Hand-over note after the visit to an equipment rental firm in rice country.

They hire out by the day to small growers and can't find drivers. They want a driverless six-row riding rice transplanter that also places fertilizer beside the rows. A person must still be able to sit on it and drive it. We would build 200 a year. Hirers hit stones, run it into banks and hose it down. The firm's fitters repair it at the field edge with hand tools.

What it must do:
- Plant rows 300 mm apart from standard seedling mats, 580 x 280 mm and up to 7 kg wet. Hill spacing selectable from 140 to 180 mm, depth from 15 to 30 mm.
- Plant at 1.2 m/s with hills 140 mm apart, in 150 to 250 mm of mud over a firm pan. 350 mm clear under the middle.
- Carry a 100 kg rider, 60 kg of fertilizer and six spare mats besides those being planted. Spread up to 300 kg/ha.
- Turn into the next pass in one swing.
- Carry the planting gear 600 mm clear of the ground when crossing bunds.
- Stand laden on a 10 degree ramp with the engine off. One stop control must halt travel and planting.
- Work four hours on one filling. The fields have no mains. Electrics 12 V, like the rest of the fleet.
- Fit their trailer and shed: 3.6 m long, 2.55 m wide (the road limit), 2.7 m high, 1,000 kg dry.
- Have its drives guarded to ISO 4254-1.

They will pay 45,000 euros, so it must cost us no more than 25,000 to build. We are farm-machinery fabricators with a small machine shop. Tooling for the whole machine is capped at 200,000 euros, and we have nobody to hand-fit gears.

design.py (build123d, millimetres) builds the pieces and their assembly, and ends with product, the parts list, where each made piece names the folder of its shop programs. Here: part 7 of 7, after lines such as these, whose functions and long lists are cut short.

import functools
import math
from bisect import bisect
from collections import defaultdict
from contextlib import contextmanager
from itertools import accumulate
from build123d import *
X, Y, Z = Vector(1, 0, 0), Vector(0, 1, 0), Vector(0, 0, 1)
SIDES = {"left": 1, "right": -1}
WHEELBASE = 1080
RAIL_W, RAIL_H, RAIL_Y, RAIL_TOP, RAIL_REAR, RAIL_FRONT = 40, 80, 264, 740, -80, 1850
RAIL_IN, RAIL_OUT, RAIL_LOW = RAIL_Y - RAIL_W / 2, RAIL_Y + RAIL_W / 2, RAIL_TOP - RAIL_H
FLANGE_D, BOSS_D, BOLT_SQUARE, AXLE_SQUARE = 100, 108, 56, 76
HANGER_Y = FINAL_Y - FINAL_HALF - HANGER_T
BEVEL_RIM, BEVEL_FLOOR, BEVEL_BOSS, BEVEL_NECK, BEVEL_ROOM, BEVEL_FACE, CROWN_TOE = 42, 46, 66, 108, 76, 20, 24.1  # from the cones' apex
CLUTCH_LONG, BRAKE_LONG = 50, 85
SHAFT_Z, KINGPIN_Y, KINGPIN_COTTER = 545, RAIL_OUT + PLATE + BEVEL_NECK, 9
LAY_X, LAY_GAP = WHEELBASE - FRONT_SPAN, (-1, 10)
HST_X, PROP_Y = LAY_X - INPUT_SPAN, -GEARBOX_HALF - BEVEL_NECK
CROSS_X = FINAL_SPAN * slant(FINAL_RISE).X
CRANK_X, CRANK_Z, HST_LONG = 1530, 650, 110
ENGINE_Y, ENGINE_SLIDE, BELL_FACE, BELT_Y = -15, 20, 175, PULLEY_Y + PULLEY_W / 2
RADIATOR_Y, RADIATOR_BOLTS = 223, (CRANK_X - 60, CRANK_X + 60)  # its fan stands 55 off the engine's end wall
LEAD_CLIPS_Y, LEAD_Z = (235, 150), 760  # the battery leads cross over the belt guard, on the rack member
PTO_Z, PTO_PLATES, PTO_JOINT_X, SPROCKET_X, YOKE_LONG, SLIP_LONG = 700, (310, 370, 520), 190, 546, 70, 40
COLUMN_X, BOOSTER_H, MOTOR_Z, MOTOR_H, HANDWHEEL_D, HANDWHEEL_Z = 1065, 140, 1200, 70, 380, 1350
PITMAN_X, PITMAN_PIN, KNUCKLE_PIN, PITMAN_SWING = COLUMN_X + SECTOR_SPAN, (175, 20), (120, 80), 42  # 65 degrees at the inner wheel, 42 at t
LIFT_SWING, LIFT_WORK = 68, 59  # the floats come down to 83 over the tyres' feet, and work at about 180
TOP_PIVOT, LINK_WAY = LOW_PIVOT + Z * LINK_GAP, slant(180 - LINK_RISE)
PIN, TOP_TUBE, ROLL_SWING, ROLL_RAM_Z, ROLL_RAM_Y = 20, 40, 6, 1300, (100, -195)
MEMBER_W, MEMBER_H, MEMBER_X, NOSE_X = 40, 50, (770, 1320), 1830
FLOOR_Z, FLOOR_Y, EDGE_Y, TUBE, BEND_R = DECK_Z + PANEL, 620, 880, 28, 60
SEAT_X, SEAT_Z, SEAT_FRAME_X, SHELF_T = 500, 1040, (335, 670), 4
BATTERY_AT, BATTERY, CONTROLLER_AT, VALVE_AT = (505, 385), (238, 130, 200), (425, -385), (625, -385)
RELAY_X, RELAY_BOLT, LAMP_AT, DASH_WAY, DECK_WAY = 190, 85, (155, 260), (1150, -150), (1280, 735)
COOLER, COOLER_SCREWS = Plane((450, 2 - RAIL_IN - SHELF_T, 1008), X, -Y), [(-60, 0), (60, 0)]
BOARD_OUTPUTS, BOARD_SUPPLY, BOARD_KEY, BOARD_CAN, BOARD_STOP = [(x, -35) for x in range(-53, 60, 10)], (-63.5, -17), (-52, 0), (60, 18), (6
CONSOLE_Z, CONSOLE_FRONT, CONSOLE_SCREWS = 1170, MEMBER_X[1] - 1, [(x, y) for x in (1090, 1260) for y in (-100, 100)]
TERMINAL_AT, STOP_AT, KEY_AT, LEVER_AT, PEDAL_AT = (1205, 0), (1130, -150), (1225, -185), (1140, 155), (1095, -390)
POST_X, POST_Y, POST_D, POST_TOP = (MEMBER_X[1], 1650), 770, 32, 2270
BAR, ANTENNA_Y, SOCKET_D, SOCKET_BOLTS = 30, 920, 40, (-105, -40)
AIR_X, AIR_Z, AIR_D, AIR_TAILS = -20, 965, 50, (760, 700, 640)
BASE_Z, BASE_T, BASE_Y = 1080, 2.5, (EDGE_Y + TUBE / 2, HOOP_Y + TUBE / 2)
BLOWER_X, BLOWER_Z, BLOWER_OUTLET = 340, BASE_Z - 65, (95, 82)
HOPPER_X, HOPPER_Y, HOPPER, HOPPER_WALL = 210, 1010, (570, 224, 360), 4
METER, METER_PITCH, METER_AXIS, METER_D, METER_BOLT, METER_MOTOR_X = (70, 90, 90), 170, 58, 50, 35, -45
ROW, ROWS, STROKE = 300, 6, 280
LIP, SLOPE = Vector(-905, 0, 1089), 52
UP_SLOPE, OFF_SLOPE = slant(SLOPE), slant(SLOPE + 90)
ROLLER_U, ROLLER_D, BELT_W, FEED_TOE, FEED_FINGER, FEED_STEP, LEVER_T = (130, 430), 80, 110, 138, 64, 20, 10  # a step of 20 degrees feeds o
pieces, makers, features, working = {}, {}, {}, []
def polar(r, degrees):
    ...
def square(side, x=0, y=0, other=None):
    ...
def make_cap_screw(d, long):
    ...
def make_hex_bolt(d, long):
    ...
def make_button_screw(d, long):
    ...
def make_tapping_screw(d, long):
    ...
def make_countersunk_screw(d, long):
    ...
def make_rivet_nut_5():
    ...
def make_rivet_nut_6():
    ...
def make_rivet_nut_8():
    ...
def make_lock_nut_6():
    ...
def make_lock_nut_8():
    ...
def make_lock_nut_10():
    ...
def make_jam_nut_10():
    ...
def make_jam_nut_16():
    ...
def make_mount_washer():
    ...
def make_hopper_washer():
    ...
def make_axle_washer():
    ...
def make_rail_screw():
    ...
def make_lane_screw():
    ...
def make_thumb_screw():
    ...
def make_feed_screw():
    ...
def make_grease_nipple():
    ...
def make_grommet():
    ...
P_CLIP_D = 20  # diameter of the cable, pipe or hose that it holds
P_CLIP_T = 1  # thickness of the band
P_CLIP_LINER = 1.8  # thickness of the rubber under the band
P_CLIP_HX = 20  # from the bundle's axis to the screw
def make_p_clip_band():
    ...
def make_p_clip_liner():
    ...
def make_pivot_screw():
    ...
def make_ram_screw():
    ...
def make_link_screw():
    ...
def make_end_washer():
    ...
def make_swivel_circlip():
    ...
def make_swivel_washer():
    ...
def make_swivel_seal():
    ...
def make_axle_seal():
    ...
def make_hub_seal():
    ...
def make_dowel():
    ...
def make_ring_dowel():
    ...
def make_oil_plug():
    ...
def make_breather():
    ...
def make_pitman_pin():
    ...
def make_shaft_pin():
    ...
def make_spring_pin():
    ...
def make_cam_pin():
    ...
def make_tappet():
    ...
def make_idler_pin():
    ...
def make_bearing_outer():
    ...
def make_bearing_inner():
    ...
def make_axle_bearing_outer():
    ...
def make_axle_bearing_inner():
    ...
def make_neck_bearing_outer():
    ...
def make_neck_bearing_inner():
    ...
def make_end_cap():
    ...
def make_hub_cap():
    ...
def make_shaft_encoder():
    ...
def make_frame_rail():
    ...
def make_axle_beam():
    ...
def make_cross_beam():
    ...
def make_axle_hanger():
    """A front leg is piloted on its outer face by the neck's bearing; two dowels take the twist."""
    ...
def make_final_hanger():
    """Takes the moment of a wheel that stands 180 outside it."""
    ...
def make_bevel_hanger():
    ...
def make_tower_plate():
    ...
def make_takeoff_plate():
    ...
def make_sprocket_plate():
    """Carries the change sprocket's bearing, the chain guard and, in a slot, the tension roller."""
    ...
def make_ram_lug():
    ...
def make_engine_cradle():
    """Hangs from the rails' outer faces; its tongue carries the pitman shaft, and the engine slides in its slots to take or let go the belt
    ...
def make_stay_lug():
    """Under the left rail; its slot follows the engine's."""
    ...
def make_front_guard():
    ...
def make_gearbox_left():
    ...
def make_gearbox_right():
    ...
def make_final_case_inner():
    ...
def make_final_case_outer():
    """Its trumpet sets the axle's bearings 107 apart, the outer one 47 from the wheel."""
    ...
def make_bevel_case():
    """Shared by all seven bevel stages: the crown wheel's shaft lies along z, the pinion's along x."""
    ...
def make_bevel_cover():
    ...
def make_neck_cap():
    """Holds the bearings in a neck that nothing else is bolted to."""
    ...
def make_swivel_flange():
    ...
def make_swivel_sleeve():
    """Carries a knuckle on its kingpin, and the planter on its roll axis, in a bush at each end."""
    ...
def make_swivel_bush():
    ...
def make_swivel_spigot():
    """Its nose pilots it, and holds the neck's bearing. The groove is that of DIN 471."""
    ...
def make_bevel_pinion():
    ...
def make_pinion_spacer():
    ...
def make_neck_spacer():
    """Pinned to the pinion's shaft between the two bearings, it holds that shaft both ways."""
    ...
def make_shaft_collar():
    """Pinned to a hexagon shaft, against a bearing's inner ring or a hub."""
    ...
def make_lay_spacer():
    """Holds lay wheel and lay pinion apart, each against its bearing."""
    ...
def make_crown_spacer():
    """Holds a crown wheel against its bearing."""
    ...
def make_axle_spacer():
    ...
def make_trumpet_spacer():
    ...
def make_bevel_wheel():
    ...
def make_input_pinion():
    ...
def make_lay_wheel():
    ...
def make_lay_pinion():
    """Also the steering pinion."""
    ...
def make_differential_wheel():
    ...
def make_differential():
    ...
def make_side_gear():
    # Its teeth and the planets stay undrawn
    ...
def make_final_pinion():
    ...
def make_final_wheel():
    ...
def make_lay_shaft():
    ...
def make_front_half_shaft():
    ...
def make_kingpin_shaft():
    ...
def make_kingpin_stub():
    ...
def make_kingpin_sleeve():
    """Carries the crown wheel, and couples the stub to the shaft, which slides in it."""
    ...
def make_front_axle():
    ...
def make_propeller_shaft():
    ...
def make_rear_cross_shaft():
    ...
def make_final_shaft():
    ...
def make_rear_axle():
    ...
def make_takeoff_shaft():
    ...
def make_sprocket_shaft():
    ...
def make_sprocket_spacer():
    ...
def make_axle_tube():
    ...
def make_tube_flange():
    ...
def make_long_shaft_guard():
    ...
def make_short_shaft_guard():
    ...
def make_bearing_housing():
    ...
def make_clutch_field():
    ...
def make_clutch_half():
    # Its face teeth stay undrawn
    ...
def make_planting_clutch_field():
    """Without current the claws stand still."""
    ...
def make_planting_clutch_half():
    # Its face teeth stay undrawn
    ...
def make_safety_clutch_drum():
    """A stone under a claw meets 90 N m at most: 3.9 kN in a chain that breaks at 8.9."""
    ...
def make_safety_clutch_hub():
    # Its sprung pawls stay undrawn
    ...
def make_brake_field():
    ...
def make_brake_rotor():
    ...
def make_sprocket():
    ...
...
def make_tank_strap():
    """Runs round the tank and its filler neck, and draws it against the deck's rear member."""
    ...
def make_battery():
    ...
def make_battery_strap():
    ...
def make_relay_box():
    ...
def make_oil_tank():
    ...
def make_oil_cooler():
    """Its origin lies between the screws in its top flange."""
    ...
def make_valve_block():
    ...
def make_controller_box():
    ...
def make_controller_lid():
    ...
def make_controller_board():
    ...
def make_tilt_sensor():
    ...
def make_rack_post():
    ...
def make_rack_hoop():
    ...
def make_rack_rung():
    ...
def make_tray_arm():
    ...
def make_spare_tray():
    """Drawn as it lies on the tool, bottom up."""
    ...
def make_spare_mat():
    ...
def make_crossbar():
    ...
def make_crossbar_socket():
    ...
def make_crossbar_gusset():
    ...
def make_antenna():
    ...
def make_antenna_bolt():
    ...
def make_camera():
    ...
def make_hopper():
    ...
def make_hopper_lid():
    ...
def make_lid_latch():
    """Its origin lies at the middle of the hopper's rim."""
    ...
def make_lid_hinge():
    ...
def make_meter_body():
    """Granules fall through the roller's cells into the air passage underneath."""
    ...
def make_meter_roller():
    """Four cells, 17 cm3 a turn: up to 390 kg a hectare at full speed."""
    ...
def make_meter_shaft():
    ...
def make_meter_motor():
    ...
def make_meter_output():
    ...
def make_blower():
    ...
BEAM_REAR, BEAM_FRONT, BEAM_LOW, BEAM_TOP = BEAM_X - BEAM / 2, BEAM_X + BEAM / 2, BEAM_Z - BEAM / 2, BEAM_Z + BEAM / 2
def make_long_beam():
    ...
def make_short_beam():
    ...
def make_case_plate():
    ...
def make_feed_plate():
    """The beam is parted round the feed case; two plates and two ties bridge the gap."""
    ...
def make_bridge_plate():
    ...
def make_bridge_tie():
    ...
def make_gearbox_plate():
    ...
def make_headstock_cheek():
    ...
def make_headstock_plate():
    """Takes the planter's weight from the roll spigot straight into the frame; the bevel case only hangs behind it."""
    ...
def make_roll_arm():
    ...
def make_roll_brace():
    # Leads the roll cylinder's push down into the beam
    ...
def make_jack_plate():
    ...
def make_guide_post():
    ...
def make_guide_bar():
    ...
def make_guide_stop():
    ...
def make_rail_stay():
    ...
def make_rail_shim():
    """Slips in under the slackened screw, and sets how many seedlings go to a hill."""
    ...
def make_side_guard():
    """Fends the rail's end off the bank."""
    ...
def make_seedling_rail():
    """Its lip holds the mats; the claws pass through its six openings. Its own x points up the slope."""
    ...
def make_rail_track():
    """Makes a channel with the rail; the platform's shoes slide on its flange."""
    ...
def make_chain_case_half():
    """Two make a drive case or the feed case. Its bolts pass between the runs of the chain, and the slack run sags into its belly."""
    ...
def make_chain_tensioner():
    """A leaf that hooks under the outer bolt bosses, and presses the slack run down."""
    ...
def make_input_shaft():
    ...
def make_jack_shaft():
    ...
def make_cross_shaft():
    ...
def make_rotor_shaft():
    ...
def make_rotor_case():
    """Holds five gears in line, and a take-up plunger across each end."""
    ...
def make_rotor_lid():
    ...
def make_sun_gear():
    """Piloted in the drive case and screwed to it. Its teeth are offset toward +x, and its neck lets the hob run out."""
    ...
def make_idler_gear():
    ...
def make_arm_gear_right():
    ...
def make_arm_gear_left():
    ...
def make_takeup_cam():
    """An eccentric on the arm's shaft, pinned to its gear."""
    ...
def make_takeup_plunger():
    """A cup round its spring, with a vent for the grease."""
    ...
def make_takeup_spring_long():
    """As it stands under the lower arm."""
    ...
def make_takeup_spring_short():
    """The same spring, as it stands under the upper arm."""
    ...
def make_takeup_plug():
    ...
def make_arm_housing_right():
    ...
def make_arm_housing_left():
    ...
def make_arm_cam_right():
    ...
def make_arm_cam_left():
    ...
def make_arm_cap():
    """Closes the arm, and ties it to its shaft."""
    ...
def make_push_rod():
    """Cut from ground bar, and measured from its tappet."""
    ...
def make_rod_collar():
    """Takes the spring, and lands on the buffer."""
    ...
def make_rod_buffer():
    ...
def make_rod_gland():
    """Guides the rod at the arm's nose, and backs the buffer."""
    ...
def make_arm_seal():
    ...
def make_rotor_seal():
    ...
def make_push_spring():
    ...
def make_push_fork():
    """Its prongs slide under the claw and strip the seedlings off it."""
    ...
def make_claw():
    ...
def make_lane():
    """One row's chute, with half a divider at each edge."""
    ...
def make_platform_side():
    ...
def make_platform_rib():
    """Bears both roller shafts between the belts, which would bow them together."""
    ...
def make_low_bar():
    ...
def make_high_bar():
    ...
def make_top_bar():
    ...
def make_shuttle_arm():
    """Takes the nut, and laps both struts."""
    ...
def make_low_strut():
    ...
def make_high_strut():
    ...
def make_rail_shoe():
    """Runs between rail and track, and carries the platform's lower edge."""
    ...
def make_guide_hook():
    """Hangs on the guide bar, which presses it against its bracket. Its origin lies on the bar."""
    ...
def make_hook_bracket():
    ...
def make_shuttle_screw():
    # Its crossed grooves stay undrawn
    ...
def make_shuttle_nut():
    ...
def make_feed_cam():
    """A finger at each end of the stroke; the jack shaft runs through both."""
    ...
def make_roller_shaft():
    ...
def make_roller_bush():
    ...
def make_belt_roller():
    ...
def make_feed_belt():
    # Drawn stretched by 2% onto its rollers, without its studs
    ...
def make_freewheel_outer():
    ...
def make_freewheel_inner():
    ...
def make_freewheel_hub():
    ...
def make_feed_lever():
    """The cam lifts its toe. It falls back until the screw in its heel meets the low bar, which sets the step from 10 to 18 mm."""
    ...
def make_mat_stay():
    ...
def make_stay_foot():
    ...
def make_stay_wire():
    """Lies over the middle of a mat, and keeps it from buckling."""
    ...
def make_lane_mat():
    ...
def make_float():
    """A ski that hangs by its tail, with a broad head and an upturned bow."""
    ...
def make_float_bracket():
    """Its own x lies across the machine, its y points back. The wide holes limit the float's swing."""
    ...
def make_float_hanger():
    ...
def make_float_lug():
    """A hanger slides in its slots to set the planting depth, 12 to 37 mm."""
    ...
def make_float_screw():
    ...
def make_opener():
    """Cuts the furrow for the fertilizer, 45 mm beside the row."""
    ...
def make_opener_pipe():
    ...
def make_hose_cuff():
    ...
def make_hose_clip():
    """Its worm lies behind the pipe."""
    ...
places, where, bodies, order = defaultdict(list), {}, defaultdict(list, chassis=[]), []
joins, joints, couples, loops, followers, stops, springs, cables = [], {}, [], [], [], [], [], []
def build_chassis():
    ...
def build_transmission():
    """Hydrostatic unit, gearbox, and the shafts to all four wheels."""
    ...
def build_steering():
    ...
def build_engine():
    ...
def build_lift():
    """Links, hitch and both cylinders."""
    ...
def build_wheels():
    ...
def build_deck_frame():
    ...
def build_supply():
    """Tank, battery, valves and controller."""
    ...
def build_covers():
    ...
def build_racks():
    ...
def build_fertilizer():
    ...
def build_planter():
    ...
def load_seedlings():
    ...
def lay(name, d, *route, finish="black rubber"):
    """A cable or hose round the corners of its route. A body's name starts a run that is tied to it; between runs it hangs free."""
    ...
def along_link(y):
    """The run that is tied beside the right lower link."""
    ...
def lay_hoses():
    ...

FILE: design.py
def lay_cables():
    relay = lambda y, z: (RELAY_X + 70, RAIL_Y + y, RAIL_TOP + z)
    plug = lambda y, z: (CONTROLLER_AT[0] + 104, CONTROLLER_AT[1] + y, RAIL_TOP + SHELF_T + z)
    plus, minus = ((BATTERY_AT[0] + x, BATTERY_AT[1] - 40, RAIL_TOP + SHELF_T + BATTERY[2] + 20) for x in (-95, 95))

    def clipped(side):
        """Side by side along the rail's outer face, then over rail and belt guard: outside the belts' loop."""
        off = P_CLIP_D / 2 + P_CLIP_LINER + P_CLIP_T
        x, y, z = MEMBER_X[1] + MEMBER_W / 2 + off + 5 * side, RAIL_OUT + off, RAIL_LOW + 22 - P_CLIP_HX - 5 * side
        return (705, 325 - 7 * side, z), (820, 325 - 7 * side, z), (920, y, z), (975, y, z), (WHEELBASE, y + 8, z), (1175, y, z), (x, y, z), (x, y, LEAD_Z), (x, 85 + 25 * side, LEAD_Z)
    starter, bend = CRANK_X - 135, clipped(-1)[-1]
    lay("starter lead", 10, plus, (*plus[:2], 1015), (690, 318, 1015), *clipped(1), (starter, 50, 780), (starter, ENGINE_Y + 20, 780), finish="red rubber")
    lay("earth lead", 10, minus, (*minus[:2], 1000), (690, 332, 1000), *clipped(-1), (*bend[:2], 640), (CRANK_X - 125, bend[1], 640))
    lay("main supply", 12, (plus[0] - 9, plus[1], plus[2] - 10), (RELAY_X, plus[1], plus[2] - 10), (RELAY_X, RAIL_Y + 20, 860), (RELAY_X, RAIL_Y + 20, RAIL_TOP + 70), finish="red rubber")
    lay("main earth", 12, (minus[0], minus[1] - 9, minus[2] - 10), (minus[0], 275, minus[2] - 10), (RELAY_X + 35, 275, minus[2] - 10), (RELAY_X + 35, 275, RAIL_TOP + 70))
    lay("fan lead", 5, (CRANK_X + 150, ENGINE_Y + 20, 830), (CRANK_X + 150, RADIATOR_Y - 35, 830), (CRANK_X + 92, RADIATOR_Y - 35, 830))
    lay("engine loom", 8, relay(42, 12), (300, 306, 752), (330, 306, 730), (1150, 306, 730), (1250, 308, 730), (1376, 308, 712), (1376, 308, 775), (1376, 185, 775), (1460, 150, 790), (1460, ENGINE_Y + 130, 790))
    lay("cooler fan lead", 5, relay(-44, 48), (305, 220, 788), (410, 150, 960), (550, -200, 960), (550, -305, 930), COOLER.from_local_coords((75, -100, 58)))
    lay("controller supply", 8, relay(-45, 60), (310, 219, 800), (420, 150, 975), (570, -200, 975), (570, -365, 850), (570, -365, 778), plug(20, 34))

    box = Vector(*CONTROLLER_AT, RAIL_TOP + SHELF_T)
    for k, (x, y) in enumerate([*BOARD_OUTPUTS[::-1], BOARD_STOP, BOARD_CAN]):
        lane = min(y + 2, 20) if y > 0 else 3 * k - 20
        lay(f"board lead {k + 1}", 2.5, *(box + p for p in ((x, y + 2, 18), (x, y + 2, 35), (72 if y > 0 else 67, lane, 35), (90, lane, 35))))
    x, y = BOARD_KEY
    lay("board key supply", 3, *(box + p for p in ((x, y + 2, 18), (x, y + 2, 40), (55, 14, 28), (90, 14, 28))), finish="red rubber")
    x, y = BOARD_SUPPLY
    lay("board supply", 4, *(box + p for p in ((x, y - 3.6, 18), (x, y - 3.6, 42), (20, 0, 42), (55, 0, 30), (90, 0, 30))), finish="red rubber")

    def from_plug(k, z):
        """Out of the controller's plug, over the shelf's edge, and down to z."""
        start = plug(10 - 10 * (k % 4), 34 - 12 * (k // 4))
        x = 576 - 9 * (k % 4)
        return start, (x, *start[1:]), (x, -500 + 12 * (k // 4), start[2]), (x, -500 + 12 * (k // 4), z)

    def into_console(k, z):
        """Up through the floor, the cables side by side round the hole."""
        x, y, _ = Vector(*DASH_WAY) + polar(17, 45 * k)
        return (x, y, z), (x, y, 900)

    side_clutch = HANGER_Y - CLUTCH_LONG / 2
    lay("planting clutch lead", 5, *from_plug(3, 645), (PTO_PLATES[1] + 33, -230, 630), (PTO_PLATES[1] + 33, 0, 625), (PTO_PLATES[1] + 33, 0, PTO_Z - FLANGE_D / 2))
    lay("brake lead", 5, *from_plug(4, 650), (LAY_X - BEVEL_BOSS - 25, PROP_Y, 640), (LAY_X - BEVEL_BOSS - 25, PROP_Y, SHAFT_Z + FLANGE_D / 2))
    lay("right clutch lead", 5, *from_plug(7, 660), (300, -side_clutch, 640), (280, -side_clutch, SHAFT_Z), (CROSS_X + FLANGE_D / 2, -side_clutch, SHAFT_Z))
    lay("left clutch lead", 5, *from_plug(6, 635), (268, -300, 630), (268, side_clutch, 630), (268, side_clutch, SHAFT_Z), (CROSS_X + FLANGE_D / 2, side_clutch, SHAFT_Z))
    for k, (x, y) in enumerate(square(40, *VALVE_AT, 52)):
        start = (plug(0, 0)[0] - 9, CONTROLLER_AT[1] - 15 + 10 * k, RAIL_TOP + SHELF_T + 40)
        lay(f"valve lead {k + 1}", 5, start, (*start[:2], 895 + 8 * (x > VALVE_AT[0])), (x, y, 895 + 8 * (x > VALVE_AT[0])), (x, y, RAIL_TOP + SHELF_T + 125))
    for name, k, slot, end in (("terminal lead", 0, 5, (TERMINAL_AT[0] - 6, -3)), ("lever lead", 1, 6, LEVER_AT)):
        low, high = into_console(slot, 760)
        lay(name, 6, *from_plug(k, 720 - 10 * k), (low[0], -450, 720 - 10 * k), (low[0], -310, 760), low, high, (*end, 1080), (*end, CONSOLE_Z))
    lay("pedal lead", 5, *from_plug(2, 690), (PEDAL_AT[0], -470, 690), (*PEDAL_AT, 740), (*PEDAL_AT, FLOOR_Z))
    for name, d, y, slot, end in (("steering motor lead", 8, 30, 3, (COLUMN_X, -70, MOTOR_Z)), ("stop loop", 5, 18, 2, (*STOP_AT, CONSOLE_Z - 35)), ("key lead", 6, 12, 4, (*KEY_AT, CONSOLE_Z - 35))):
        low, high = into_console(slot, 762)
        lay(name, d, relay(y, 30), (700, RAIL_Y + y, 770), (735, 300, 670 + 2 * y), (810, 300, 670 + 2 * y), (low[0], 300, 762), low, high, (*end[:2], 1080), end)
    lay("swash servo lead", 6, relay(-6, 30), (680, RAIL_Y - 6, 770), (720, 225, 770), (720, 115, 720), (HST_X + 85, 115, 730), (HST_X + 85, 115, CRANK_Z + 45))
    lay("speed encoder lead", 5, relay(-32, 12), (290, 232, 752), (340, 232, 645), (700, 150, 645), (730, -90, 690), (900, -95, 690), (1000, -100, 650), (1075, -100, 640), (1075, PROP_Y, 630), (LAY_X + 72, PROP_Y, 610), (LAY_X + 72, PROP_Y, SHAFT_Z + 24))
    lay("steering encoder lead", 5, relay(6, 30), (690, RAIL_Y + 6, 770), (725, 298, 735), (730, 298, 690), (900, 298, 690), (PITMAN_X, 300, 740), (PITMAN_X, 290, 776), (PITMAN_X, 24, 776))

    top = POST_TOP + BAR
    for name, s, y, k, slot, end in (("left antenna lead", 1, ANTENNA_Y, 0, 1, (2, 6)), ("right antenna lead", -1, ANTENNA_Y, 0, 0, (6, 0)), ("camera lead", -1, 0, 1, 7, (2, -6))):
        (low, high), x, behind = into_console(slot, 758), POST_X[0], POST_X[0] - 24 - 6 * k
        start = [(x - 25.2, s * y, top + 10), (x - 48, s * y, top + 10)] if y else [(x - 44, 0, top + 10), (x - 72, 0, top + 10), (behind, -150, top - 15)]
        inner, hole = s * (POST_Y - 20), (DECK_WAY[0] + 3 - 7 * k, s * DECK_WAY[1])
        post = [(behind, inner, top - 15), (behind, inner, 2070), (x - 7 * k, inner, 2020), (x - 7 * k, inner, 900), (*hole, 830), (*hole, 758)]
        under = [(hole[0], 100, 758), (low[0] + 8, 60, 758)] if s > 0 else [(hole[0], -220, 758)]
        socket = (TERMINAL_AT[0] + end[0], end[1])
        lay(name, 5, *start, *post, *under, low, high, (*socket, 1090), (*socket, CONSOLE_Z))
    for side, s in SIDES.items():
        point, normal = hood_spot((2000, s * LAMP_AT[0], LAMP_AT[1]), X)
        lamp, lane = point + Z * FLOOR_Z, 345 + 4 * s
        lay(f"{side} lamp lead", 5, relay(42, 30 + 4 * s), (285, 306, 770 + 4 * s), (320, lane, 730), (1730 + 4 * s, lane, 730), (1800, 300, 762 + 4 * s), (1800, lamp.Y, 762 + 4 * s), (1735, lamp.Y, 850), lamp - normal * 30, lamp)
        for k, (name, *far) in enumerate((("blower lead", (BLOWER_X, 865, 930), (BLOWER_X, 865, BLOWER_Z - 42)), ("meter lead", (-135, HOPPER_Y, 930), (-150, HOPPER_Y, BASE_Z + 26), (METER_MOTOR_X - 50, HOPPER_Y, BASE_Z + 26)))):
            x, y = AIR_X + 34 - 8 * k, RAIL_Y + s * (40 - 10 * k)
            way = [(x, y, 790), (x, 330, 930)] if s > 0 else [(90 - 8 * k, y, 790), (110 - 8 * k, 215, 690), (150 - 8 * k, 200, 600), (150 - 8 * k, -60, 600)]
            start = [(RELAY_X - 70, y, 790), *way] if s > 0 else [relay(-20 + 10 * k, 60), (300 + 8 * k, 244 + 10 * k, 800), (300 + 8 * k, 200, 1020), (300 + 8 * k, -190 - 8 * k, 1020), (100, -190 - 8 * k, 1020), (x + 8 * k, -330 - 20 * k, 930)]
            lay(f"{side} {name}", 6, *start, (x, s * 845, 930), *((u, s * v, w) for u, v, w in far))

    sensor = lambda k: [(where[f"Tilt sensor-{k}"] * Pos(0, 0, z)).position for z in (42, 18)]
    start = lambda k: [(RELAY_X + 50 - 10 * k, RAIL_Y - 30, RAIL_TOP + 70), (RELAY_X + 50 - 10 * k, RAIL_Y - 30, 860), (322 + 7 * k, 200, 1005)]
    lay("lift sensor lead", 5, *start(0)[:2], (TOP_PIVOT.X - 40, 170, 960), (TOP_PIVOT.X - 45, 150, 965), "lift", TOP_PIVOT + LINK_WAY * 110 + Y * 63 - Z * 60, *sensor(1))
    for k, name in ((1, "roll sensor lead"), (2, "float sensor lead")):
        lane = -180 - 8 * k
        end = ["planter roll", (-545, -165, 1205), (-556, -150, 1250), *sensor(2)] if k == 1 else ["float middle", *sensor(3)]
        lay(name, 5, *start(k), (322 + 7 * k, lane, 1005), (300, lane, 800), (230, lane, 800), *along_link(lane), *end)
    encoder, top = (where["Shaft encoder-3"] * Pos(0, 0, 14)).position, BEAM_TOP + 4
    under = [(BEAM_FRONT + 20, -230, 1085), (BEAM_FRONT + 5, -240, 980), (BEAM_FRONT + 5, -360, 980), (BEAM_FRONT + 5, -380, top + 4)]
    lay("jack encoder lead", 5, "planter roll", *sensor(2)[::-1], (-580, -140, 1215), *under, (BEAM_FRONT - 10, -440, top), (BEAM_FRONT - 10, -755, top), encoder - Y * 30, encoder)


def build():
    for stage in (build_chassis, build_transmission, build_steering, build_engine, build_lift, build_wheels, build_deck_frame, build_supply, build_covers, build_racks, build_fertilizer, build_planter, load_seedlings, lay_hoses, lay_cables):
        stage()


if __name__ == "__main__":
    build()
    assembly = Compound(children=[
        *[place * make_axle_beam() for place in places["Axle beam"]],  # Axle beam
        *[place * make_bevel_hanger() for place in places["Bevel hanger"]],  # Bevel hanger
        *[place * make_frame_rail() for place in places["Frame rail"]],  # Frame rail
        *[place * make_cross_beam() for place in places["Cross beam"]],  # Cross beam
        *[place * make_ram_lug() for place in places["Ram lug"]],  # Ram lug
        *[place * make_tower_plate() for place in places["Tower plate"]],  # Tower plate
        *[place * make_takeoff_plate() for place in places["Takeoff plate"]],  # Takeoff plate
        *[place * make_sprocket_plate() for place in places["Sprocket plate"]],  # Sprocket plate
        *[place * make_final_hanger() for place in places["Final hanger"]],  # Final hanger
        *[place * make_axle_hanger() for place in places["Axle hanger"]],  # Axle hanger
        *[place * make_engine_cradle() for place in places["Engine cradle"]],  # Engine cradle
        *[place * make_stay_lug() for place in places["Stay lug"]],  # Stay lug
        *[place * make_front_guard() for place in places["Front guard"]],  # Front guard
        *[place * make_rivet_nut_8() for place in places["Rivet nut 8"]],  # Rivet nut 8
        *[place * make_bevel_case() for place in places["Bevel case"]],  # Bevel case
        *[place * make_bearing_outer() for place in places["Bearing outer"]],  # Bearing outer
        *[place * make_bearing_inner() for place in places["Bearing inner"]],  # Bearing inner
        *[place * make_bevel_wheel() for place in places["Bevel wheel"]],  # Bevel wheel
        *[place * make_bevel_pinion() for place in places["Bevel pinion"]],  # Bevel pinion
        *[place * make_pinion_spacer() for place in places["Pinion spacer"]],  # Pinion spacer
        *[place * make_neck_bearing_outer() for place in places["Neck bearing outer"]],  # Neck bearing outer
        *[place * make_neck_bearing_inner() for place in places["Neck bearing inner"]],  # Neck bearing inner
        *[place * make_oil_plug() for place in places["Oil plug"]],  # Oil plug
        *[place * make_lay_shaft() for place in places["Lay shaft"]],  # Lay shaft
        *[place * make_neck_spacer() for place in places["Neck spacer"]],  # Neck spacer
        *[place * make_shaft_pin() for place in places["Shaft pin"]],  # Shaft pin
        *[place * make_crown_spacer() for place in places["Crown spacer"]],  # Crown spacer
        *[place * make_bevel_cover() for place in places["Bevel cover"]],  # Bevel cover
        *[place * make_cap_screw(8, 25) for place in places["Cap screw M8x25"]],  # Cap screw M8x25
        *[place * make_gearbox_right() for place in places["Gearbox right"]],  # Gearbox right
        *[place * make_ring_dowel() for place in places["Ring dowel"]],  # Ring dowel
        *[place * make_cap_screw(8, 30) for place in places["Cap screw M8x30"]],  # Cap screw M8x30
        *[place * make_lay_pinion() for place in places["Lay pinion"]],  # Lay pinion
        *[place * make_lay_spacer() for place in places["Lay spacer"]],  # Lay spacer
        *[place * make_differential() for place in places["Differential"]],  # Differential
        *[place * make_side_gear() for place in places["Side gear"]],  # Side gear
        *[place * make_differential_wheel() for place in places["Differential wheel"]],  # Differential wheel
        *[place * make_cap_screw(8, 35) for place in places["Cap screw M8x35"]],  # Cap screw M8x35
        *[place * make_lay_wheel() for place in places["Lay wheel"]],  # Lay wheel
        *[place * make_gearbox_left() for place in places["Gearbox left"]],  # Gearbox left
        *[place * make_cap_screw(8, 40) for place in places["Cap screw M8x40"]],  # Cap screw M8x40
        *[place * make_breather() for place in places["Breather"]],  # Breather
        *[place * make_hydrostatic_unit() for place in places["Hydrostatic unit"]],  # Hydrostatic unit

        *[place * make_hydrostatic_input() for place in places["Hydrostatic input"]],  # Hydrostatic input
        *[place * make_hydrostatic_output() for place in places["Hydrostatic output"]],  # Hydrostatic output
        *[place * make_input_pinion() for place in places["Input pinion"]],  # Input pinion
        *[place * make_axle_washer() for place in places["Axle washer"]],  # Axle washer
        *[place * make_hex_bolt(10, 25) for place in places["Hex bolt M10x25"]],  # Hex bolt M10x25
        *[place * make_pulley() for place in places["Pulley"]],  # Pulley
        *[place * make_end_washer() for place in places["End washer"]],  # End washer
        *[place * make_cap_screw(8, 130) for place in places["Cap screw M8x130"]],  # Cap screw M8x130
        *[place * make_brake_field() for place in places["Brake field"]],  # Brake field
        *[place * make_brake_rotor() for place in places["Brake rotor"]],  # Brake rotor
        *[place * make_mount_washer() for place in places["Mount washer"]],  # Mount washer
        *[place * make_cap_screw(8, 100) for place in places["Cap screw M8x100"]],  # Cap screw M8x100
        *[place * make_shaft_encoder() for place in places["Shaft encoder"]],  # Shaft encoder
        *[place * make_tube_flange() for place in places["Tube flange"]],  # Tube flange
        *[place * make_axle_tube() for place in places["Axle tube"]],  # Axle tube
        *[place * make_propeller_shaft() for place in places["Propeller shaft"]],  # Propeller shaft
        *[place * make_neck_cap() for place in places["Neck cap"]],  # Neck cap
        *[place * make_large_sprocket() for place in places["Large sprocket"]],  # Large sprocket
        *[place * make_cap_screw(8, 20) for place in places["Cap screw M8x20"]],  # Cap screw M8x20
        *[place * make_long_shaft_guard() for place in places["Long shaft guard"]],  # Long shaft guard
        *[place * make_short_shaft_guard() for place in places["Short shaft guard"]],  # Short shaft guard
        *[place * make_clutch_field() for place in places["Clutch field"]],  # Clutch field
        *[place * make_clutch_half() for place in places["Clutch half"]],  # Clutch half
        *[place * make_rear_cross_shaft() for place in places["Rear cross shaft"]],  # Rear cross shaft
        *[place * make_final_case_inner() for place in places["Final case inner"]],  # Final case inner
        *[place * make_axle_bearing_outer() for place in places["Axle bearing outer"]],  # Axle bearing outer
        *[place * make_axle_bearing_inner() for place in places["Axle bearing inner"]],  # Axle bearing inner
        *[place * make_rear_axle() for place in places["Rear axle"]],  # Rear axle
        *[place * make_final_shaft() for place in places["Final shaft"]],  # Final shaft
        *[place * make_axle_spacer() for place in places["Axle spacer"]],  # Axle spacer
        *[place * make_final_wheel() for place in places["Final wheel"]],  # Final wheel
        *[place * make_final_pinion() for place in places["Final pinion"]],  # Final pinion
        *[place * make_trumpet_spacer() for place in places["Trumpet spacer"]],  # Trumpet spacer
        *[place * make_final_case_outer() for place in places["Final case outer"]],  # Final case outer
        *[place * make_axle_seal() for place in places["Axle seal"]],  # Axle seal
        *[place * make_end_cap() for place in places["End cap"]],  # End cap
        *[place * make_cap_screw(10, 40) for place in places["Cap screw M10x40"]],  # Cap screw M10x40
        *[place * make_cap_screw(8, 90) for place in places["Cap screw M8x90"]],  # Cap screw M8x90
        *[place * make_dowel() for place in places["Dowel"]],  # Dowel
        *[place * make_kingpin_shaft() for place in places["Kingpin shaft"]],  # Kingpin shaft
        *[place * make_front_axle() for place in places["Front axle"]],  # Front axle
        *[place * make_hub_cap() for place in places["Hub cap"]],  # Hub cap
        *[place * make_hub_seal() for place in places["Hub seal"]],  # Hub seal
        *[place * make_knuckle_arm() for place in places["Knuckle arm"]],  # Knuckle arm
        *[place * make_swivel_spigot() for place in places["Swivel spigot"]],  # Swivel spigot
        *[place * make_swivel_sleeve() for place in places["Swivel sleeve"]],  # Swivel sleeve
        *[place * make_swivel_flange() for place in places["Swivel flange"]],  # Swivel flange
        *[place * make_swivel_bush() for place in places["Swivel bush"]],  # Swivel bush
        *[place * make_swivel_seal() for place in places["Swivel seal"]],  # Swivel seal
        *[place * make_grease_nipple() for place in places["Grease nipple"]],  # Grease nipple
        *[place * make_swivel_washer() for place in places["Swivel washer"]],  # Swivel washer
        *[place * make_swivel_circlip() for place in places["Swivel circlip"]],  # Swivel circlip
        *[place * make_kingpin_stub() for place in places["Kingpin stub"]],  # Kingpin stub
        *[place * make_kingpin_sleeve() for place in places["Kingpin sleeve"]],  # Kingpin sleeve
        *[place * make_spring_pin() for place in places["Spring pin"]],  # Spring pin
        *[place * make_front_half_shaft() for place in places["Front half shaft"]],  # Front half shaft
        *[place * make_belt_guard() for place in places["Belt guard"]],  # Belt guard
        *[place * make_p_clip_band() for place in places["P clip band"]],  # P clip band
        *[place * make_p_clip_liner() for place in places["P clip liner"]],  # P clip liner
        *[place * make_hex_bolt(6, 55) for place in places["Hex bolt M6x55"]],  # Hex bolt M6x55
        *[place * make_lock_nut_6() for place in places["Lock nut 6"]],  # Lock nut 6
        *[place * make_bearing_housing() for place in places["Bearing housing"]],  # Bearing housing
        *[place * make_pitman_shaft() for place in places["Pitman shaft"]],  # Pitman shaft
        *[place * make_pitman_arm() for place in places["Pitman arm"]],  # Pitman arm
        *[place * make_thrust_washer() for place in places["Thrust washer"]],  # Thrust washer
        *[place * make_tie_rod() for place in places["Tie rod"]],  # Tie rod
        *[place * make_pivot_screw() for place in places["Pivot screw"]],  # Pivot screw
        *[place * make_jam_nut_10() for place in places["Jam nut 10"]],  # Jam nut 10
        *[place * make_pitman_tube() for place in places["Pitman tube"]],  # Pitman tube
        *[place * make_pitman_pin() for place in places["Pitman pin"]],  # Pitman pin
        *[place * make_steering_sector() for place in places["Steering sector"]],  # Steering sector
        *[place * make_sector_spacer() for place in places["Sector spacer"]],  # Sector spacer
        *[place * make_steering_plate() for place in places["Steering plate"]],  # Steering plate
        *[place * make_steering_stop() for place in places["Steering stop"]],  # Steering stop
        *[place * make_booster() for place in places["Booster"]],  # Booster
        *[place * make_booster_spool() for place in places["Booster spool"]],  # Booster spool
        *[place * make_column_shaft() for place in places["Column shaft"]],  # Column shaft
        *[place * make_column_flange() for place in places["Column flange"]],  # Column flange
        *[place * make_column_tube() for place in places["Column tube"]],  # Column tube
        *[place * make_motor_flange() for place in places["Motor flange"]],  # Motor flange
        *[place * make_hex_bolt(8, 25) for place in places["Hex bolt M8x25"]],  # Hex bolt M8x25
        *[place * make_tensioner_base() for place in places["Tensioner base"]],  # Tensioner base
        *[place * make_tensioner_arm() for place in places["Tensioner arm"]],  # Tensioner arm
        *[place * make_jockey_hub() for place in places["Jockey hub"]],  # Jockey hub
        *[place * make_jockey_pulley() for place in places["Jockey pulley"]],  # Jockey pulley
        *[place * make_hex_bolt(10, 50) for place in places["Hex bolt M10x50"]],  # Hex bolt M10x50
        *[place * make_engine_mount() for place in places["Engine mount"]],  # Engine mount
        *[place * make_hex_bolt(8, 16) for place in places["Hex bolt M8x16"]],  # Hex bolt M8x16
        *[place * make_engine() for place in places["Engine"]],  # Engine
        *[place * make_crankshaft() for place in places["Crankshaft"]],  # Crankshaft
        *[place * make_stay_spacer() for place in places["Stay spacer"]],  # Stay spacer
        *[place * make_engine_stay() for place in places["Engine stay"]],  # Engine stay
        *[place * make_hex_bolt(10, 80) for place in places["Hex bolt M10x80"]],  # Hex bolt M10x80
        *[place * make_hex_bolt(10, 90) for place in places["Hex bolt M10x90"]],  # Hex bolt M10x90
        *[place * make_lock_nut_10() for place in places["Lock nut 10"]],  # Lock nut 10
        *[place * make_air_cleaner() for place in places["Air cleaner"]],  # Air cleaner
        *[place * make_silencer() for place in places["Silencer"]],  # Silencer
        *[place * make_tail_pipe() for place in places["Tail pipe"]],  # Tail pipe
        *[place * make_drive_belt() for place in places["Drive belt"]],  # Drive belt
        *[place * make_radiator() for place in places["Radiator"]],  # Radiator
        *[place * make_lower_link() for place in places["Lower link"]],  # Lower link
        *[place * make_link_bush() for place in places["Link bush"]],  # Link bush
        *[place * make_link_screw() for place in places["Link screw"]],  # Link screw
        *[place * make_jam_nut_16() for place in places["Jam nut 16"]],  # Jam nut 16
        *[place * make_shaft_collar() for place in places["Shaft collar"]],  # Shaft collar
        *[place * make_planting_clutch_field() for place in places["Planting clutch field"]],  # Planting clutch field
        *[place * make_planting_clutch_half() for place in places["Planting clutch half"]],  # Planting clutch half
        *[place * make_cap_screw(8, 75) for place in places["Cap screw M8x75"]],  # Cap screw M8x75
        *[place * make_sprocket_shaft() for place in places["Sprocket shaft"]],  # Sprocket shaft
        *[place * make_takeoff_shaft() for place in places["Takeoff shaft"]],  # Takeoff shaft
        *[place * make_sprocket_spacer() for place in places["Sprocket spacer"]],  # Sprocket spacer
        *[place * make_sprocket() for place in places["Sprocket"]],  # Sprocket
        *[place * make_takeoff_chain() for place in places["Takeoff chain"]],  # Takeoff chain
        *[place * make_chain_roller() for place in places["Chain roller"]],  # Chain roller
        *[place * make_hex_bolt(8, 45) for place in places["Hex bolt M8x45"]],  # Hex bolt M8x45
        *[place * make_lock_nut_8() for place in places["Lock nut 8"]],  # Lock nut 8
        *[place * make_chain_guard() for place in places["Chain guard"]],  # Chain guard
        *[place * make_chain_guard_front() for place in places["Chain guard front"]],  # Chain guard front
        *[place * make_cap_screw(6, 10) for place in places["Cap screw M6x10"]],  # Cap screw M6x10
        *[place * make_safety_clutch_hub() for place in places["Safety clutch hub"]],  # Safety clutch hub
        *[place * make_safety_clutch_drum() for place in places["Safety clutch drum"]],  # Safety clutch drum
        *[place * make_cardan_yoke() for place in places["Cardan yoke"]],  # Cardan yoke
        *[place * make_cardan_cross() for place in places["Cardan cross"]],  # Cardan cross
        *[place * make_cardan_tube() for place in places["Cardan tube"]],  # Cardan tube
        *[place * make_cardan_inner_shield() for place in places["Cardan inner shield"]],  # Cardan inner shield
        *[place * make_cardan_bar() for place in places["Cardan bar"]],  # Cardan bar
        *[place * make_cardan_outer_shield() for place in places["Cardan outer shield"]],  # Cardan outer shield
        *[place * make_hitch_plate() for place in places["Hitch plate"]],  # Hitch plate
        *[place * make_hitch_cheek() for place in places["Hitch cheek"]],  # Hitch cheek
        *[place * make_ram_boss() for place in places["Ram boss"]],  # Ram boss
        *[place * make_lift_barrel() for place in places["Lift barrel"]],  # Lift barrel
        *[place * make_lift_rod() for place in places["Lift rod"]],  # Lift rod
        *[place * make_ram_pin() for place in places["Ram pin"]],  # Ram pin
        *[place * make_top_link_tube() for place in places["Top link tube"]],  # Top link tube
        *[place * make_top_link_plate() for place in places["Top link plate"]],  # Top link plate
        *[place * make_tilt_sensor() for place in places["Tilt sensor"]],  # Tilt sensor
        *[place * make_cap_screw(5, 12) for place in places["Cap screw M5x12"]],  # Cap screw M5x12
        *[place * make_link_pin() for place in places["Link pin"]],  # Link pin
        *[place * make_roll_barrel() for place in places["Roll barrel"]],  # Roll barrel
        *[place * make_roll_rod() for place in places["Roll rod"]],  # Roll rod
        *[place * make_ram_screw() for place in places["Ram screw"]],  # Ram screw
        *[place * make_rear_hub() for place in places["Rear hub"]],  # Rear hub
        *[place * make_rear_disc() for place in places["Rear disc"]],  # Rear disc
        *[place * make_rear_spoke() for place in places["Rear spoke"]],  # Rear spoke
        *[place * make_spoke_gusset() for place in places["Spoke gusset"]],  # Spoke gusset
        *[place * make_rear_rim() for place in places["Rear rim"]],  # Rear rim
        *[place * make_rear_tyre() for place in places["Rear tyre"]],  # Rear tyre
        *[place * make_front_hub() for place in places["Front hub"]],  # Front hub
        *[place * make_front_disc() for place in places["Front disc"]],  # Front disc
        *[place * make_front_rib() for place in places["Front rib"]],  # Front rib
        *[place * make_front_rim() for place in places["Front rim"]],  # Front rim
        *[place * make_front_tyre() for place in places["Front tyre"]],  # Front tyre
        *[place * make_rear_member() for place in places["Rear member"]],  # Rear member
        *[place * make_rack_member() for place in places["Rack member"]],  # Rack member
        *[place * make_floor_plate() for place in places["Floor plate"]],  # Floor plate
        *[place * make_deck_stringer() for place in places["Deck stringer"]],  # Deck stringer
        *[place * make_edge_tube() for place in places["Edge tube"]],  # Edge tube
        *[place * make_outrigger() for place in places["Outrigger"]],  # Outrigger
        *[place * make_nose_stringer() for place in places["Nose stringer"]],  # Nose stringer
        *[place * make_step_hoop() for place in places["Step hoop"]],  # Step hoop
        *[place * make_step_tread() for place in places["Step tread"]],  # Step tread
        *[place * make_foot_pad() for place in places["Foot pad"]],  # Foot pad
        *[place * make_air_post() for place in places["Air post"]],  # Air post
        *[place * make_post_cheek() for place in places["Post cheek"]],  # Post cheek
        *[place * make_air_pipe() for place in places["Air pipe"]],  # Air pipe
        *[place * make_hopper_base() for place in places["Hopper base"]],  # Hopper base
        *[place * make_inner_hoop() for place in places["Inner hoop"]],  # Inner hoop
        *[place * make_outer_hoop() for place in places["Outer hoop"]],  # Outer hoop
        *[place * make_hopper_band() for place in places["Hopper band"]],  # Hopper band
        *[place * make_nose_member() for place in places["Nose member"]],  # Nose member
        *[place * make_rivet_nut_6() for place in places["Rivet nut 6"]],  # Rivet nut 6
        *[place * make_cap_screw(6, 16) for place in places["Cap screw M6x16"]],  # Cap screw M6x16
        *[place * make_hex_bolt(10, 60) for place in places["Hex bolt M10x60"]],  # Hex bolt M10x60
        *[place * make_fuel_tank() for place in places["Fuel tank"]],  # Fuel tank
        *[place * make_tank_strap() for place in places["Tank strap"]],  # Tank strap
        *[place * make_tank_cap() for place in places["Tank cap"]],  # Tank cap
        *[place * make_button_screw(6, 20) for place in places["Button screw M6x20"]],  # Button screw M6x20
        *[place * make_relay_box() for place in places["Relay box"]],  # Relay box
        *[place * make_oil_tank() for place in places["Oil tank"]],  # Oil tank
        *[place * make_seat_frame() for place in places["Seat frame"]],  # Seat frame
        *[place * make_battery() for place in places["Battery"]],  # Battery
        *[place * make_battery_strap() for place in places["Battery strap"]],  # Battery strap
        *[place * make_cap_screw(6, 20) for place in places["Cap screw M6x20"]],  # Cap screw M6x20
        *[place * make_controller_box() for place in places["Controller box"]],  # Controller box
        *[place * make_valve_block() for place in places["Valve block"]],  # Valve block
        *[place * make_controller_board() for place in places["Controller board"]],  # Controller board
        *[place * make_cap_screw(3, 8) for place in places["Cap screw M3x8"]],  # Cap screw M3x8
        *[place * make_controller_lid() for place in places["Controller lid"]],  # Controller lid
        *[place * make_cap_screw(4, 10) for place in places["Cap screw M4x10"]],  # Cap screw M4x10
        *[place * make_oil_cooler() for place in places["Oil cooler"]],  # Oil cooler
        *[place * make_rear_cover() for place in places["Rear cover"]],  # Rear cover
        *[place * make_rivet_nut_5() for place in places["Rivet nut 5"]],  # Rivet nut 5
        *[place * make_oil_hatch() for place in places["Oil hatch"]],  # Oil hatch
        *[place * make_thumb_screw() for place in places["Thumb screw"]],  # Thumb screw
        *[place * make_battery_hatch() for place in places["Battery hatch"]],  # Battery hatch
        *[place * make_seat() for place in places["Seat"]],  # Seat
        *[place * make_console() for place in places["Console"]],  # Console
        *[place * make_floor_panel() for place in places["Floor panel"]],  # Floor panel
        *[place * make_button_screw(5, 16) for place in places["Button screw M5x16"]],  # Button screw M5x16
        *[place * make_stop_button() for place in places["Stop button"]],  # Stop button
        *[place * make_key_switch() for place in places["Key switch"]],  # Key switch
        *[place * make_terminal() for place in places["Terminal"]],  # Terminal
        *[place * make_hand_lever() for place in places["Hand lever"]],  # Hand lever
        *[place * make_pedal() for place in places["Pedal"]],  # Pedal
        *[place * make_steering_motor() for place in places["Steering motor"]],  # Steering motor
        *[place * make_steering_rotor() for place in places["Steering rotor"]],  # Steering rotor
        *[place * make_cap_screw(8, 70) for place in places["Cap screw M8x70"]],  # Cap screw M8x70
        *[place * make_steering_wheel() for place in places["Steering wheel"]],  # Steering wheel
        *[place * make_front_deck() for place in places["Front deck"]],  # Front deck
        *[place * make_radiator_duct() for place in places["Radiator duct"]],  # Radiator duct
        *[place * make_hood() for place in places["Hood"]],  # Hood
        *[place * make_visor() for place in places["Visor"]],  # Visor
        *[place * make_grille_left() for place in places["Grille left"]],  # Grille left
        *[place * make_grille_right() for place in places["Grille right"]],  # Grille right
        *[place * make_headlamp_left() for place in places["Headlamp left"]],  # Headlamp left
        *[place * make_headlamp_right() for place in places["Headlamp right"]],  # Headlamp right
        *[place * make_hood_bracket() for place in places["Hood bracket"]],  # Hood bracket
        *[place * make_marker_foot() for place in places["Marker foot"]],  # Marker foot
        *[place * make_marker_rod() for place in places["Marker rod"]],  # Marker rod
        *[place * make_marker_tip() for place in places["Marker tip"]],  # Marker tip
        *[place * make_side_deck() for place in places["Side deck"]],  # Side deck
        *[place * make_grommet() for place in places["Grommet"]],  # Grommet
        *[place * make_rack_post() for place in places["Rack post"]],  # Rack post
        *[place * make_rack_rung() for place in places["Rack rung"]],  # Rack rung
        *[place * make_rack_hoop() for place in places["Rack hoop"]],  # Rack hoop
        *[place * make_tray_arm() for place in places["Tray arm"]],  # Tray arm
        *[place * make_spare_tray() for place in places["Spare tray"]],  # Spare tray
        *[place * make_tapping_screw(4.8, 13) for place in places["Tapping screw 4.8x13"]],  # Tapping screw 4.8x13
        *[place * make_crossbar() for place in places["Crossbar"]],  # Crossbar
        *[place * make_crossbar_socket() for place in places["Crossbar socket"]],  # Crossbar socket
        *[place * make_crossbar_gusset() for place in places["Crossbar gusset"]],  # Crossbar gusset
        *[place * make_antenna() for place in places["Antenna"]],  # Antenna
        *[place * make_antenna_bolt() for place in places["Antenna bolt"]],  # Antenna bolt
        *[place * make_camera() for place in places["Camera"]],  # Camera
        *[place * make_cap_screw(6, 40) for place in places["Cap screw M6x40"]],  # Cap screw M6x40
        *[place * make_hex_bolt(8, 50) for place in places["Hex bolt M8x50"]],  # Hex bolt M8x50
        *[place * make_pipe_plug() for place in places["Pipe plug"]],  # Pipe plug
        *[place * make_hose_coupling() for place in places["Hose coupling"]],  # Hose coupling
        *[place * make_hole_plug() for place in places["Hole plug"]],  # Hole plug
        *[place * make_meter_body() for place in places["Meter body"]],  # Meter body
        *[place * make_meter_roller() for place in places["Meter roller"]],  # Meter roller
        *[place * make_meter_motor() for place in places["Meter motor"]],  # Meter motor
        *[place * make_meter_output() for place in places["Meter output"]],  # Meter output
        *[place * make_meter_shaft() for place in places["Meter shaft"]],  # Meter shaft
        *[place * make_hopper() for place in places["Hopper"]],  # Hopper
        *[place * make_hopper_washer() for place in places["Hopper washer"]],  # Hopper washer
        *[place * make_cap_screw(6, 110) for place in places["Cap screw M6x110"]],  # Cap screw M6x110
        *[place * make_hopper_lid() for place in places["Hopper lid"]],  # Hopper lid
        *[place * make_lid_hinge() for place in places["Lid hinge"]],  # Lid hinge
        *[place * make_lid_latch() for place in places["Lid latch"]],  # Lid latch
        *[place * make_blower() for place in places["Blower"]],  # Blower
        *[place * make_long_beam() for place in places["Long beam"]],  # Long beam
        *[place * make_feed_plate() for place in places["Feed plate"]],  # Feed plate
        *[place * make_bridge_tie() for place in places["Bridge tie"]],  # Bridge tie
        *[place * make_bridge_plate() for place in places["Bridge plate"]],  # Bridge plate
        *[place * make_short_beam() for place in places["Short beam"]],  # Short beam
        *[place * make_case_plate() for place in places["Case plate"]],  # Case plate
        *[place * make_float_lug() for place in places["Float lug"]],  # Float lug
        *[place * make_jack_plate() for place in places["Jack plate"]],  # Jack plate
        *[place * make_rail_stay() for place in places["Rail stay"]],  # Rail stay
        *[place * make_gearbox_plate() for place in places["Gearbox plate"]],  # Gearbox plate
        *[place * make_headstock_cheek() for place in places["Headstock cheek"]],  # Headstock cheek
        *[place * make_headstock_plate() for place in places["Headstock plate"]],  # Headstock plate
        *[place * make_roll_arm() for place in places["Roll arm"]],  # Roll arm
        *[place * make_roll_brace() for place in places["Roll brace"]],  # Roll brace
        *[place * make_guide_post() for place in places["Guide post"]],  # Guide post
        *[place * make_guide_bar() for place in places["Guide bar"]],  # Guide bar
        *[place * make_guide_stop() for place in places["Guide stop"]],  # Guide stop
        *[place * make_input_shaft() for place in places["Input shaft"]],  # Input shaft
        *[place * make_chain_case_half() for place in places["Chain case half"]],  # Chain case half
        *[place * make_case_chain() for place in places["Case chain"]],  # Case chain
        *[place * make_chain_tensioner() for place in places["Chain tensioner"]],  # Chain tensioner
        *[place * make_cap_screw(8, 80) for place in places["Cap screw M8x80"]],  # Cap screw M8x80
        *[place * make_feed_cam() for place in places["Feed cam"]],  # Feed cam
        *[place * make_shuttle_screw() for place in places["Shuttle screw"]],  # Shuttle screw
        *[place * make_shuttle_nut() for place in places["Shuttle nut"]],  # Shuttle nut
        *[place * make_jack_shaft() for place in places["Jack shaft"]],  # Jack shaft
        *[place * make_rotor_shaft() for place in places["Rotor shaft"]],  # Rotor shaft
        *[place * make_sun_gear() for place in places["Sun gear"]],  # Sun gear
        *[place * make_countersunk_screw(5, 16) for place in places["Countersunk screw M5x16"]],  # Countersunk screw M5x16
        *[place * make_rotor_seal() for place in places["Rotor seal"]],  # Rotor seal
        *[place * make_rotor_lid() for place in places["Rotor lid"]],  # Rotor lid
        *[place * make_rotor_case() for place in places["Rotor case"]],  # Rotor case
        *[place * make_idler_pin() for place in places["Idler pin"]],  # Idler pin
        *[place * make_idler_gear() for place in places["Idler gear"]],  # Idler gear
        *[place * make_arm_housing_right() for place in places["Arm housing right"]],  # Arm housing right
        *[place * make_arm_seal() for place in places["Arm seal"]],  # Arm seal
        *[place * make_arm_cam_right() for place in places["Arm cam right"]],  # Arm cam right
        *[place * make_cam_pin() for place in places["Cam pin"]],  # Cam pin
        *[place * make_push_spring() for place in places["Push spring"]],  # Push spring
        *[place * make_push_rod() for place in places["Push rod"]],  # Push rod
        *[place * make_rod_collar() for place in places["Rod collar"]],  # Rod collar
        *[place * make_rod_buffer() for place in places["Rod buffer"]],  # Rod buffer
        *[place * make_rod_gland() for place in places["Rod gland"]],  # Rod gland
        *[place * make_tappet() for place in places["Tappet"]],  # Tappet
        *[place * make_push_fork() for place in places["Push fork"]],  # Push fork
        *[place * make_claw() for place in places["Claw"]],  # Claw
        *[place * make_arm_cap() for place in places["Arm cap"]],  # Arm cap
        *[place * make_cap_screw(5, 16) for place in places["Cap screw M5x16"]],  # Cap screw M5x16
        *[place * make_arm_gear_right() for place in places["Arm gear right"]],  # Arm gear right
        *[place * make_takeup_cam() for place in places["Takeup cam"]],  # Takeup cam
        *[place * make_takeup_plunger() for place in places["Takeup plunger"]],  # Takeup plunger
        *[place * make_takeup_spring_long() for place in places["Takeup spring long"]],  # Takeup spring long
        *[place * make_takeup_plug() for place in places["Takeup plug"]],  # Takeup plug
        *[place * make_takeup_spring_short() for place in places["Takeup spring short"]],  # Takeup spring short
        *[place * make_cap_screw(5, 20) for place in places["Cap screw M5x20"]],  # Cap screw M5x20
        *[place * make_arm_housing_left() for place in places["Arm housing left"]],  # Arm housing left
        *[place * make_arm_cam_left() for place in places["Arm cam left"]],  # Arm cam left
        *[place * make_arm_gear_left() for place in places["Arm gear left"]],  # Arm gear left
        *[place * make_cross_shaft() for place in places["Cross shaft"]],  # Cross shaft
        *[place * make_side_guard() for place in places["Side guard"]],  # Side guard
        *[place * make_hex_bolt(6, 60) for place in places["Hex bolt M6x60"]],  # Hex bolt M6x60
        *[place * make_rail_shim() for place in places["Rail shim"]],  # Rail shim
        *[place * make_seedling_rail() for place in places["Seedling rail"]],  # Seedling rail
        *[place * make_rail_track() for place in places["Rail track"]],  # Rail track
        *[place * make_rail_screw() for place in places["Rail screw"]],  # Rail screw
        *[place * make_low_bar() for place in places["Low bar"]],  # Low bar
        *[place * make_high_bar() for place in places["High bar"]],  # High bar
        *[place * make_top_bar() for place in places["Top bar"]],  # Top bar
        *[place * make_high_strut() for place in places["High strut"]],  # High strut
        *[place * make_low_strut() for place in places["Low strut"]],  # Low strut
        *[place * make_shuttle_arm() for place in places["Shuttle arm"]],  # Shuttle arm
        *[place * make_platform_side() for place in places["Platform side"]],  # Platform side
        *[place * make_platform_rib() for place in places["Platform rib"]],  # Platform rib
        *[place * make_hook_bracket() for place in places["Hook bracket"]],  # Hook bracket
        *[place * make_rail_shoe() for place in places["Rail shoe"]],  # Rail shoe
        *[place * make_tapping_screw(4.8, 25) for place in places["Tapping screw 4.8x25"]],  # Tapping screw 4.8x25
        *[place * make_guide_hook() for place in places["Guide hook"]],  # Guide hook
        *[place * make_hex_bolt(6, 70) for place in places["Hex bolt M6x70"]],  # Hex bolt M6x70
        *[place * make_feed_lever() for place in places["Feed lever"]],  # Feed lever
        *[place * make_freewheel_outer() for place in places["Freewheel outer"]],  # Freewheel outer
        *[place * make_freewheel_inner() for place in places["Freewheel inner"]],  # Freewheel inner
        *[place * make_freewheel_hub() for place in places["Freewheel hub"]],  # Freewheel hub
        *[place * make_feed_screw() for place in places["Feed screw"]],  # Feed screw
        *[place * make_roller_bush() for place in places["Roller bush"]],  # Roller bush
        *[place * make_belt_roller() for place in places["Belt roller"]],  # Belt roller
        *[place * make_roller_shaft() for place in places["Roller shaft"]],  # Roller shaft
        *[place * make_feed_belt() for place in places["Feed belt"]],  # Feed belt
        *[place * make_lane() for place in places["Lane"]],  # Lane
        *[place * make_lane_screw() for place in places["Lane screw"]],  # Lane screw
        *[place * make_mat_stay() for place in places["Mat stay"]],  # Mat stay
        *[place * make_stay_foot() for place in places["Stay foot"]],  # Stay foot
        *[place * make_stay_wire() for place in places["Stay wire"]],  # Stay wire
        *[place * make_button_screw(5, 10) for place in places["Button screw M5x10"]],  # Button screw M5x10
        *[place * make_cap_screw(6, 25) for place in places["Cap screw M6x25"]],  # Cap screw M6x25
        *[place * make_float_hanger() for place in places["Float hanger"]],  # Float hanger
        *[place * make_float() for place in places["Float"]],  # Float
        *[place * make_float_bracket() for place in places["Float bracket"]],  # Float bracket
        *[place * make_opener() for place in places["Opener"]],  # Opener
        *[place * make_opener_pipe() for place in places["Opener pipe"]],  # Opener pipe
        *[place * make_float_screw() for place in places["Float screw"]],  # Float screw
        *[place * make_hose_cuff() for place in places["Hose cuff"]],  # Hose cuff
        *[place * make_hose_clip() for place in places["Hose clip"]],  # Hose clip
        *[place * make_spare_mat() for place in places["Spare mat"]],  # Spare mat
        *[place * make_lane_mat() for place in places["Lane mat"]],  # Lane mat
    ])

    product = {
        "name": "Driverless six-row rice transplanter",
        "yearly": 200,

        "pieces": pieces,
        "bodies": bodies,
        # Cross pins, pinned collars, spacers and end bolts take the thrust along the shafts.
        # Screws without a lock nut are set with thread locker, and the joint faces of the cases with liquid gasket.
        # Gearbox, bevel cases and final drives run in oil; chain cases, rotors and arms are packed with grease.
        "joins": joins,
        "joints": list(joints.values()),
        "stops": stops,
        "loops": loops,
        "couples": couples,
        "followers": followers,
        "springs": springs,
        # Rail 12 V, 100 A fuse: battery 45 Ah and alternator 60 A -> main supply and main earth -> relay box, which is also the CAN junction.
        #   Each lead below holds its own earth core. Starter: starter lead and earth lead. Alternator: engine loom.
        # Rail 12 V keyed, 10 A: through the key switch (key lead). It is live before the stop relay closes, and stays live when that opens.
        #   Board logic 0.1 A: controller supply, plug J17. Terminal 1.3 A, lever and pedal (all on CAN): a 5 A fuse, bridged in the controller's plug, and their leads.
        #   The terminal feeds antennas (5 V) and camera (12 V).
        #   Speed, steering and jack encoders, lift, roll and float sensors, 30 mA each: their leads, from the relay box, on CAN.
        #   The key's glow and start positions each close a 40 A relay, for the glow plugs and the starter's solenoid: engine loom.
        #   Stop relay's coil 0.15 A: keyed rail -> stop button (stop loop) -> coil -> board output RUN.
        # Rail 12 V drives, 80 A: behind the stop relay.
        #   Steering motor 13 A peak, meter motors 7 A peak each, swash servo 5 A: drivers of their own, on CAN, by their leads.
        #   Blowers 6.7 A each and lamps 3 A: 40 A relays on board outputs BLOW and LAMP, and their leads.
        #   Radiator fan 10 A: engine loom and fan lead. Oil cooler's fan 3.3 A: cooler fan lead.
        #   Board outputs, 15 A (controller supply, plug J1): three clutches and brake 2 A each, four valve coils 1.5 A each, fuel solenoid 1 A, by their leads.
        #   Without this rail the engine stops, the planting clutch opens, the brake holds all four wheels and the load locks hold the planter.
        # Rail 3.3 V, 0.1 A: the board's regulator, for its processor and CAN transceiver.
        # Oil, 16 l/min at 130 bar: tank -> suction line (bore 19, 0.9 m/s) -> pump -> pump line (bore 10) -> valve block -> steering booster and both cylinders
        #   -> return line (bore 13) -> cooler -> tank.
        "cables": cables,
        # Wound in place: chains and feed belts are closed by a link or pin, and the V-belts slip on with the jockey pulley held down and the engine slid back
        # Poured: the tyres are vulcanised round their rims in a press
        "order": order,
        # The travel drive is rated at the propeller shaft, which has the brake and turns ten times as fast as the rear wheels: 1800 N m at the four wheels.
        # The brake of a cylinder is its load lock
        "drives": [
            {"joint": "propeller shaft", "by": ["Hydrostatic unit-1", "Hydrostatic output-1"], "rated": 180, "peak": 260, "speed": 1800, "brake": True},
            {"joint": "crankshaft", "by": ["Engine-1", "Crankshaft-1"], "rated": 45, "peak": 52, "speed": 19200},
            {"joint": "steering", "by": ["Booster-1", "Booster spool-1"], "rated": 60, "peak": 60, "speed": 600},  # the 10 N m steering motor, or the rider, works its valve
            {"joint": "lift", "by": ["Lift barrel-1", "Lift rod-1"], "rated": 1750, "peak": 1800, "speed": 25, "brake": True},
            {"joint": "planter roll", "by": ["Roll barrel-1", "Roll rod-1"], "rated": 700, "peak": 700, "speed": 10, "brake": True},
            *({"joint": f"meter {side}", "by": [f"Meter motor-{k}", f"Meter output-{k}"], "rated": 4, "peak": 8, "speed": 360} for k, side in enumerate(SIDES, 1)),
        ],
        "rolls": {"along": X, "wheels": [[f"{end} wheel {side}", f"{end.capitalize()} tyre-{k}"] for end in ("rear", "front") for k, side in enumerate(SIDES, 1)], "driven_by": "rear wheel right"},
        "tools": [{"on": "Lane-3", "at": LIP + UP_SLOPE * 450, "payload_kg": 40}],
        "carries": [{"on": ["Seat-1"], "newtons": 1000}, *({"on": [f"Hopper-{k}"], "newtons": 350} for k in (1, 2))],
        "show": [
            {"move": {"lift": -LIFT_WORK, "planter roll": 0, "crankshaft": 720}, "seconds": 1.5},
            {"move": {"propeller shaft": 720, "shuttle": STROKE / 5, "meter left": 360, "meter right": 360, "lift": -LIFT_WORK, "planter roll": 0, "crankshaft": 2520}, "seconds": 3, "steady": True},
            {"move": {"mat feed": FEED_STEP, "lift": -LIFT_WORK, "planter roll": 0}, "seconds": 0.3},
            {"move": {"lift": 0, "planter roll": ROLL_SWING / 2, "steering": 270, "crankshaft": 3240}, "seconds": 1.5},
        ],
        "spec": {
            "grams": 860000, "size": [3150, 2275, 2400], "volts": 12,
            "flows": [{"of": "air", "bar": 0.02, "in": [AIR_X + AIR_D, BASE_Y[0] - BLOWER_OUTLET[1], AIR_Z], "out": [AIR_X, AIR_TAILS[-1], AIR_Z + AIR_D], "bore": 14}],
        },
    }
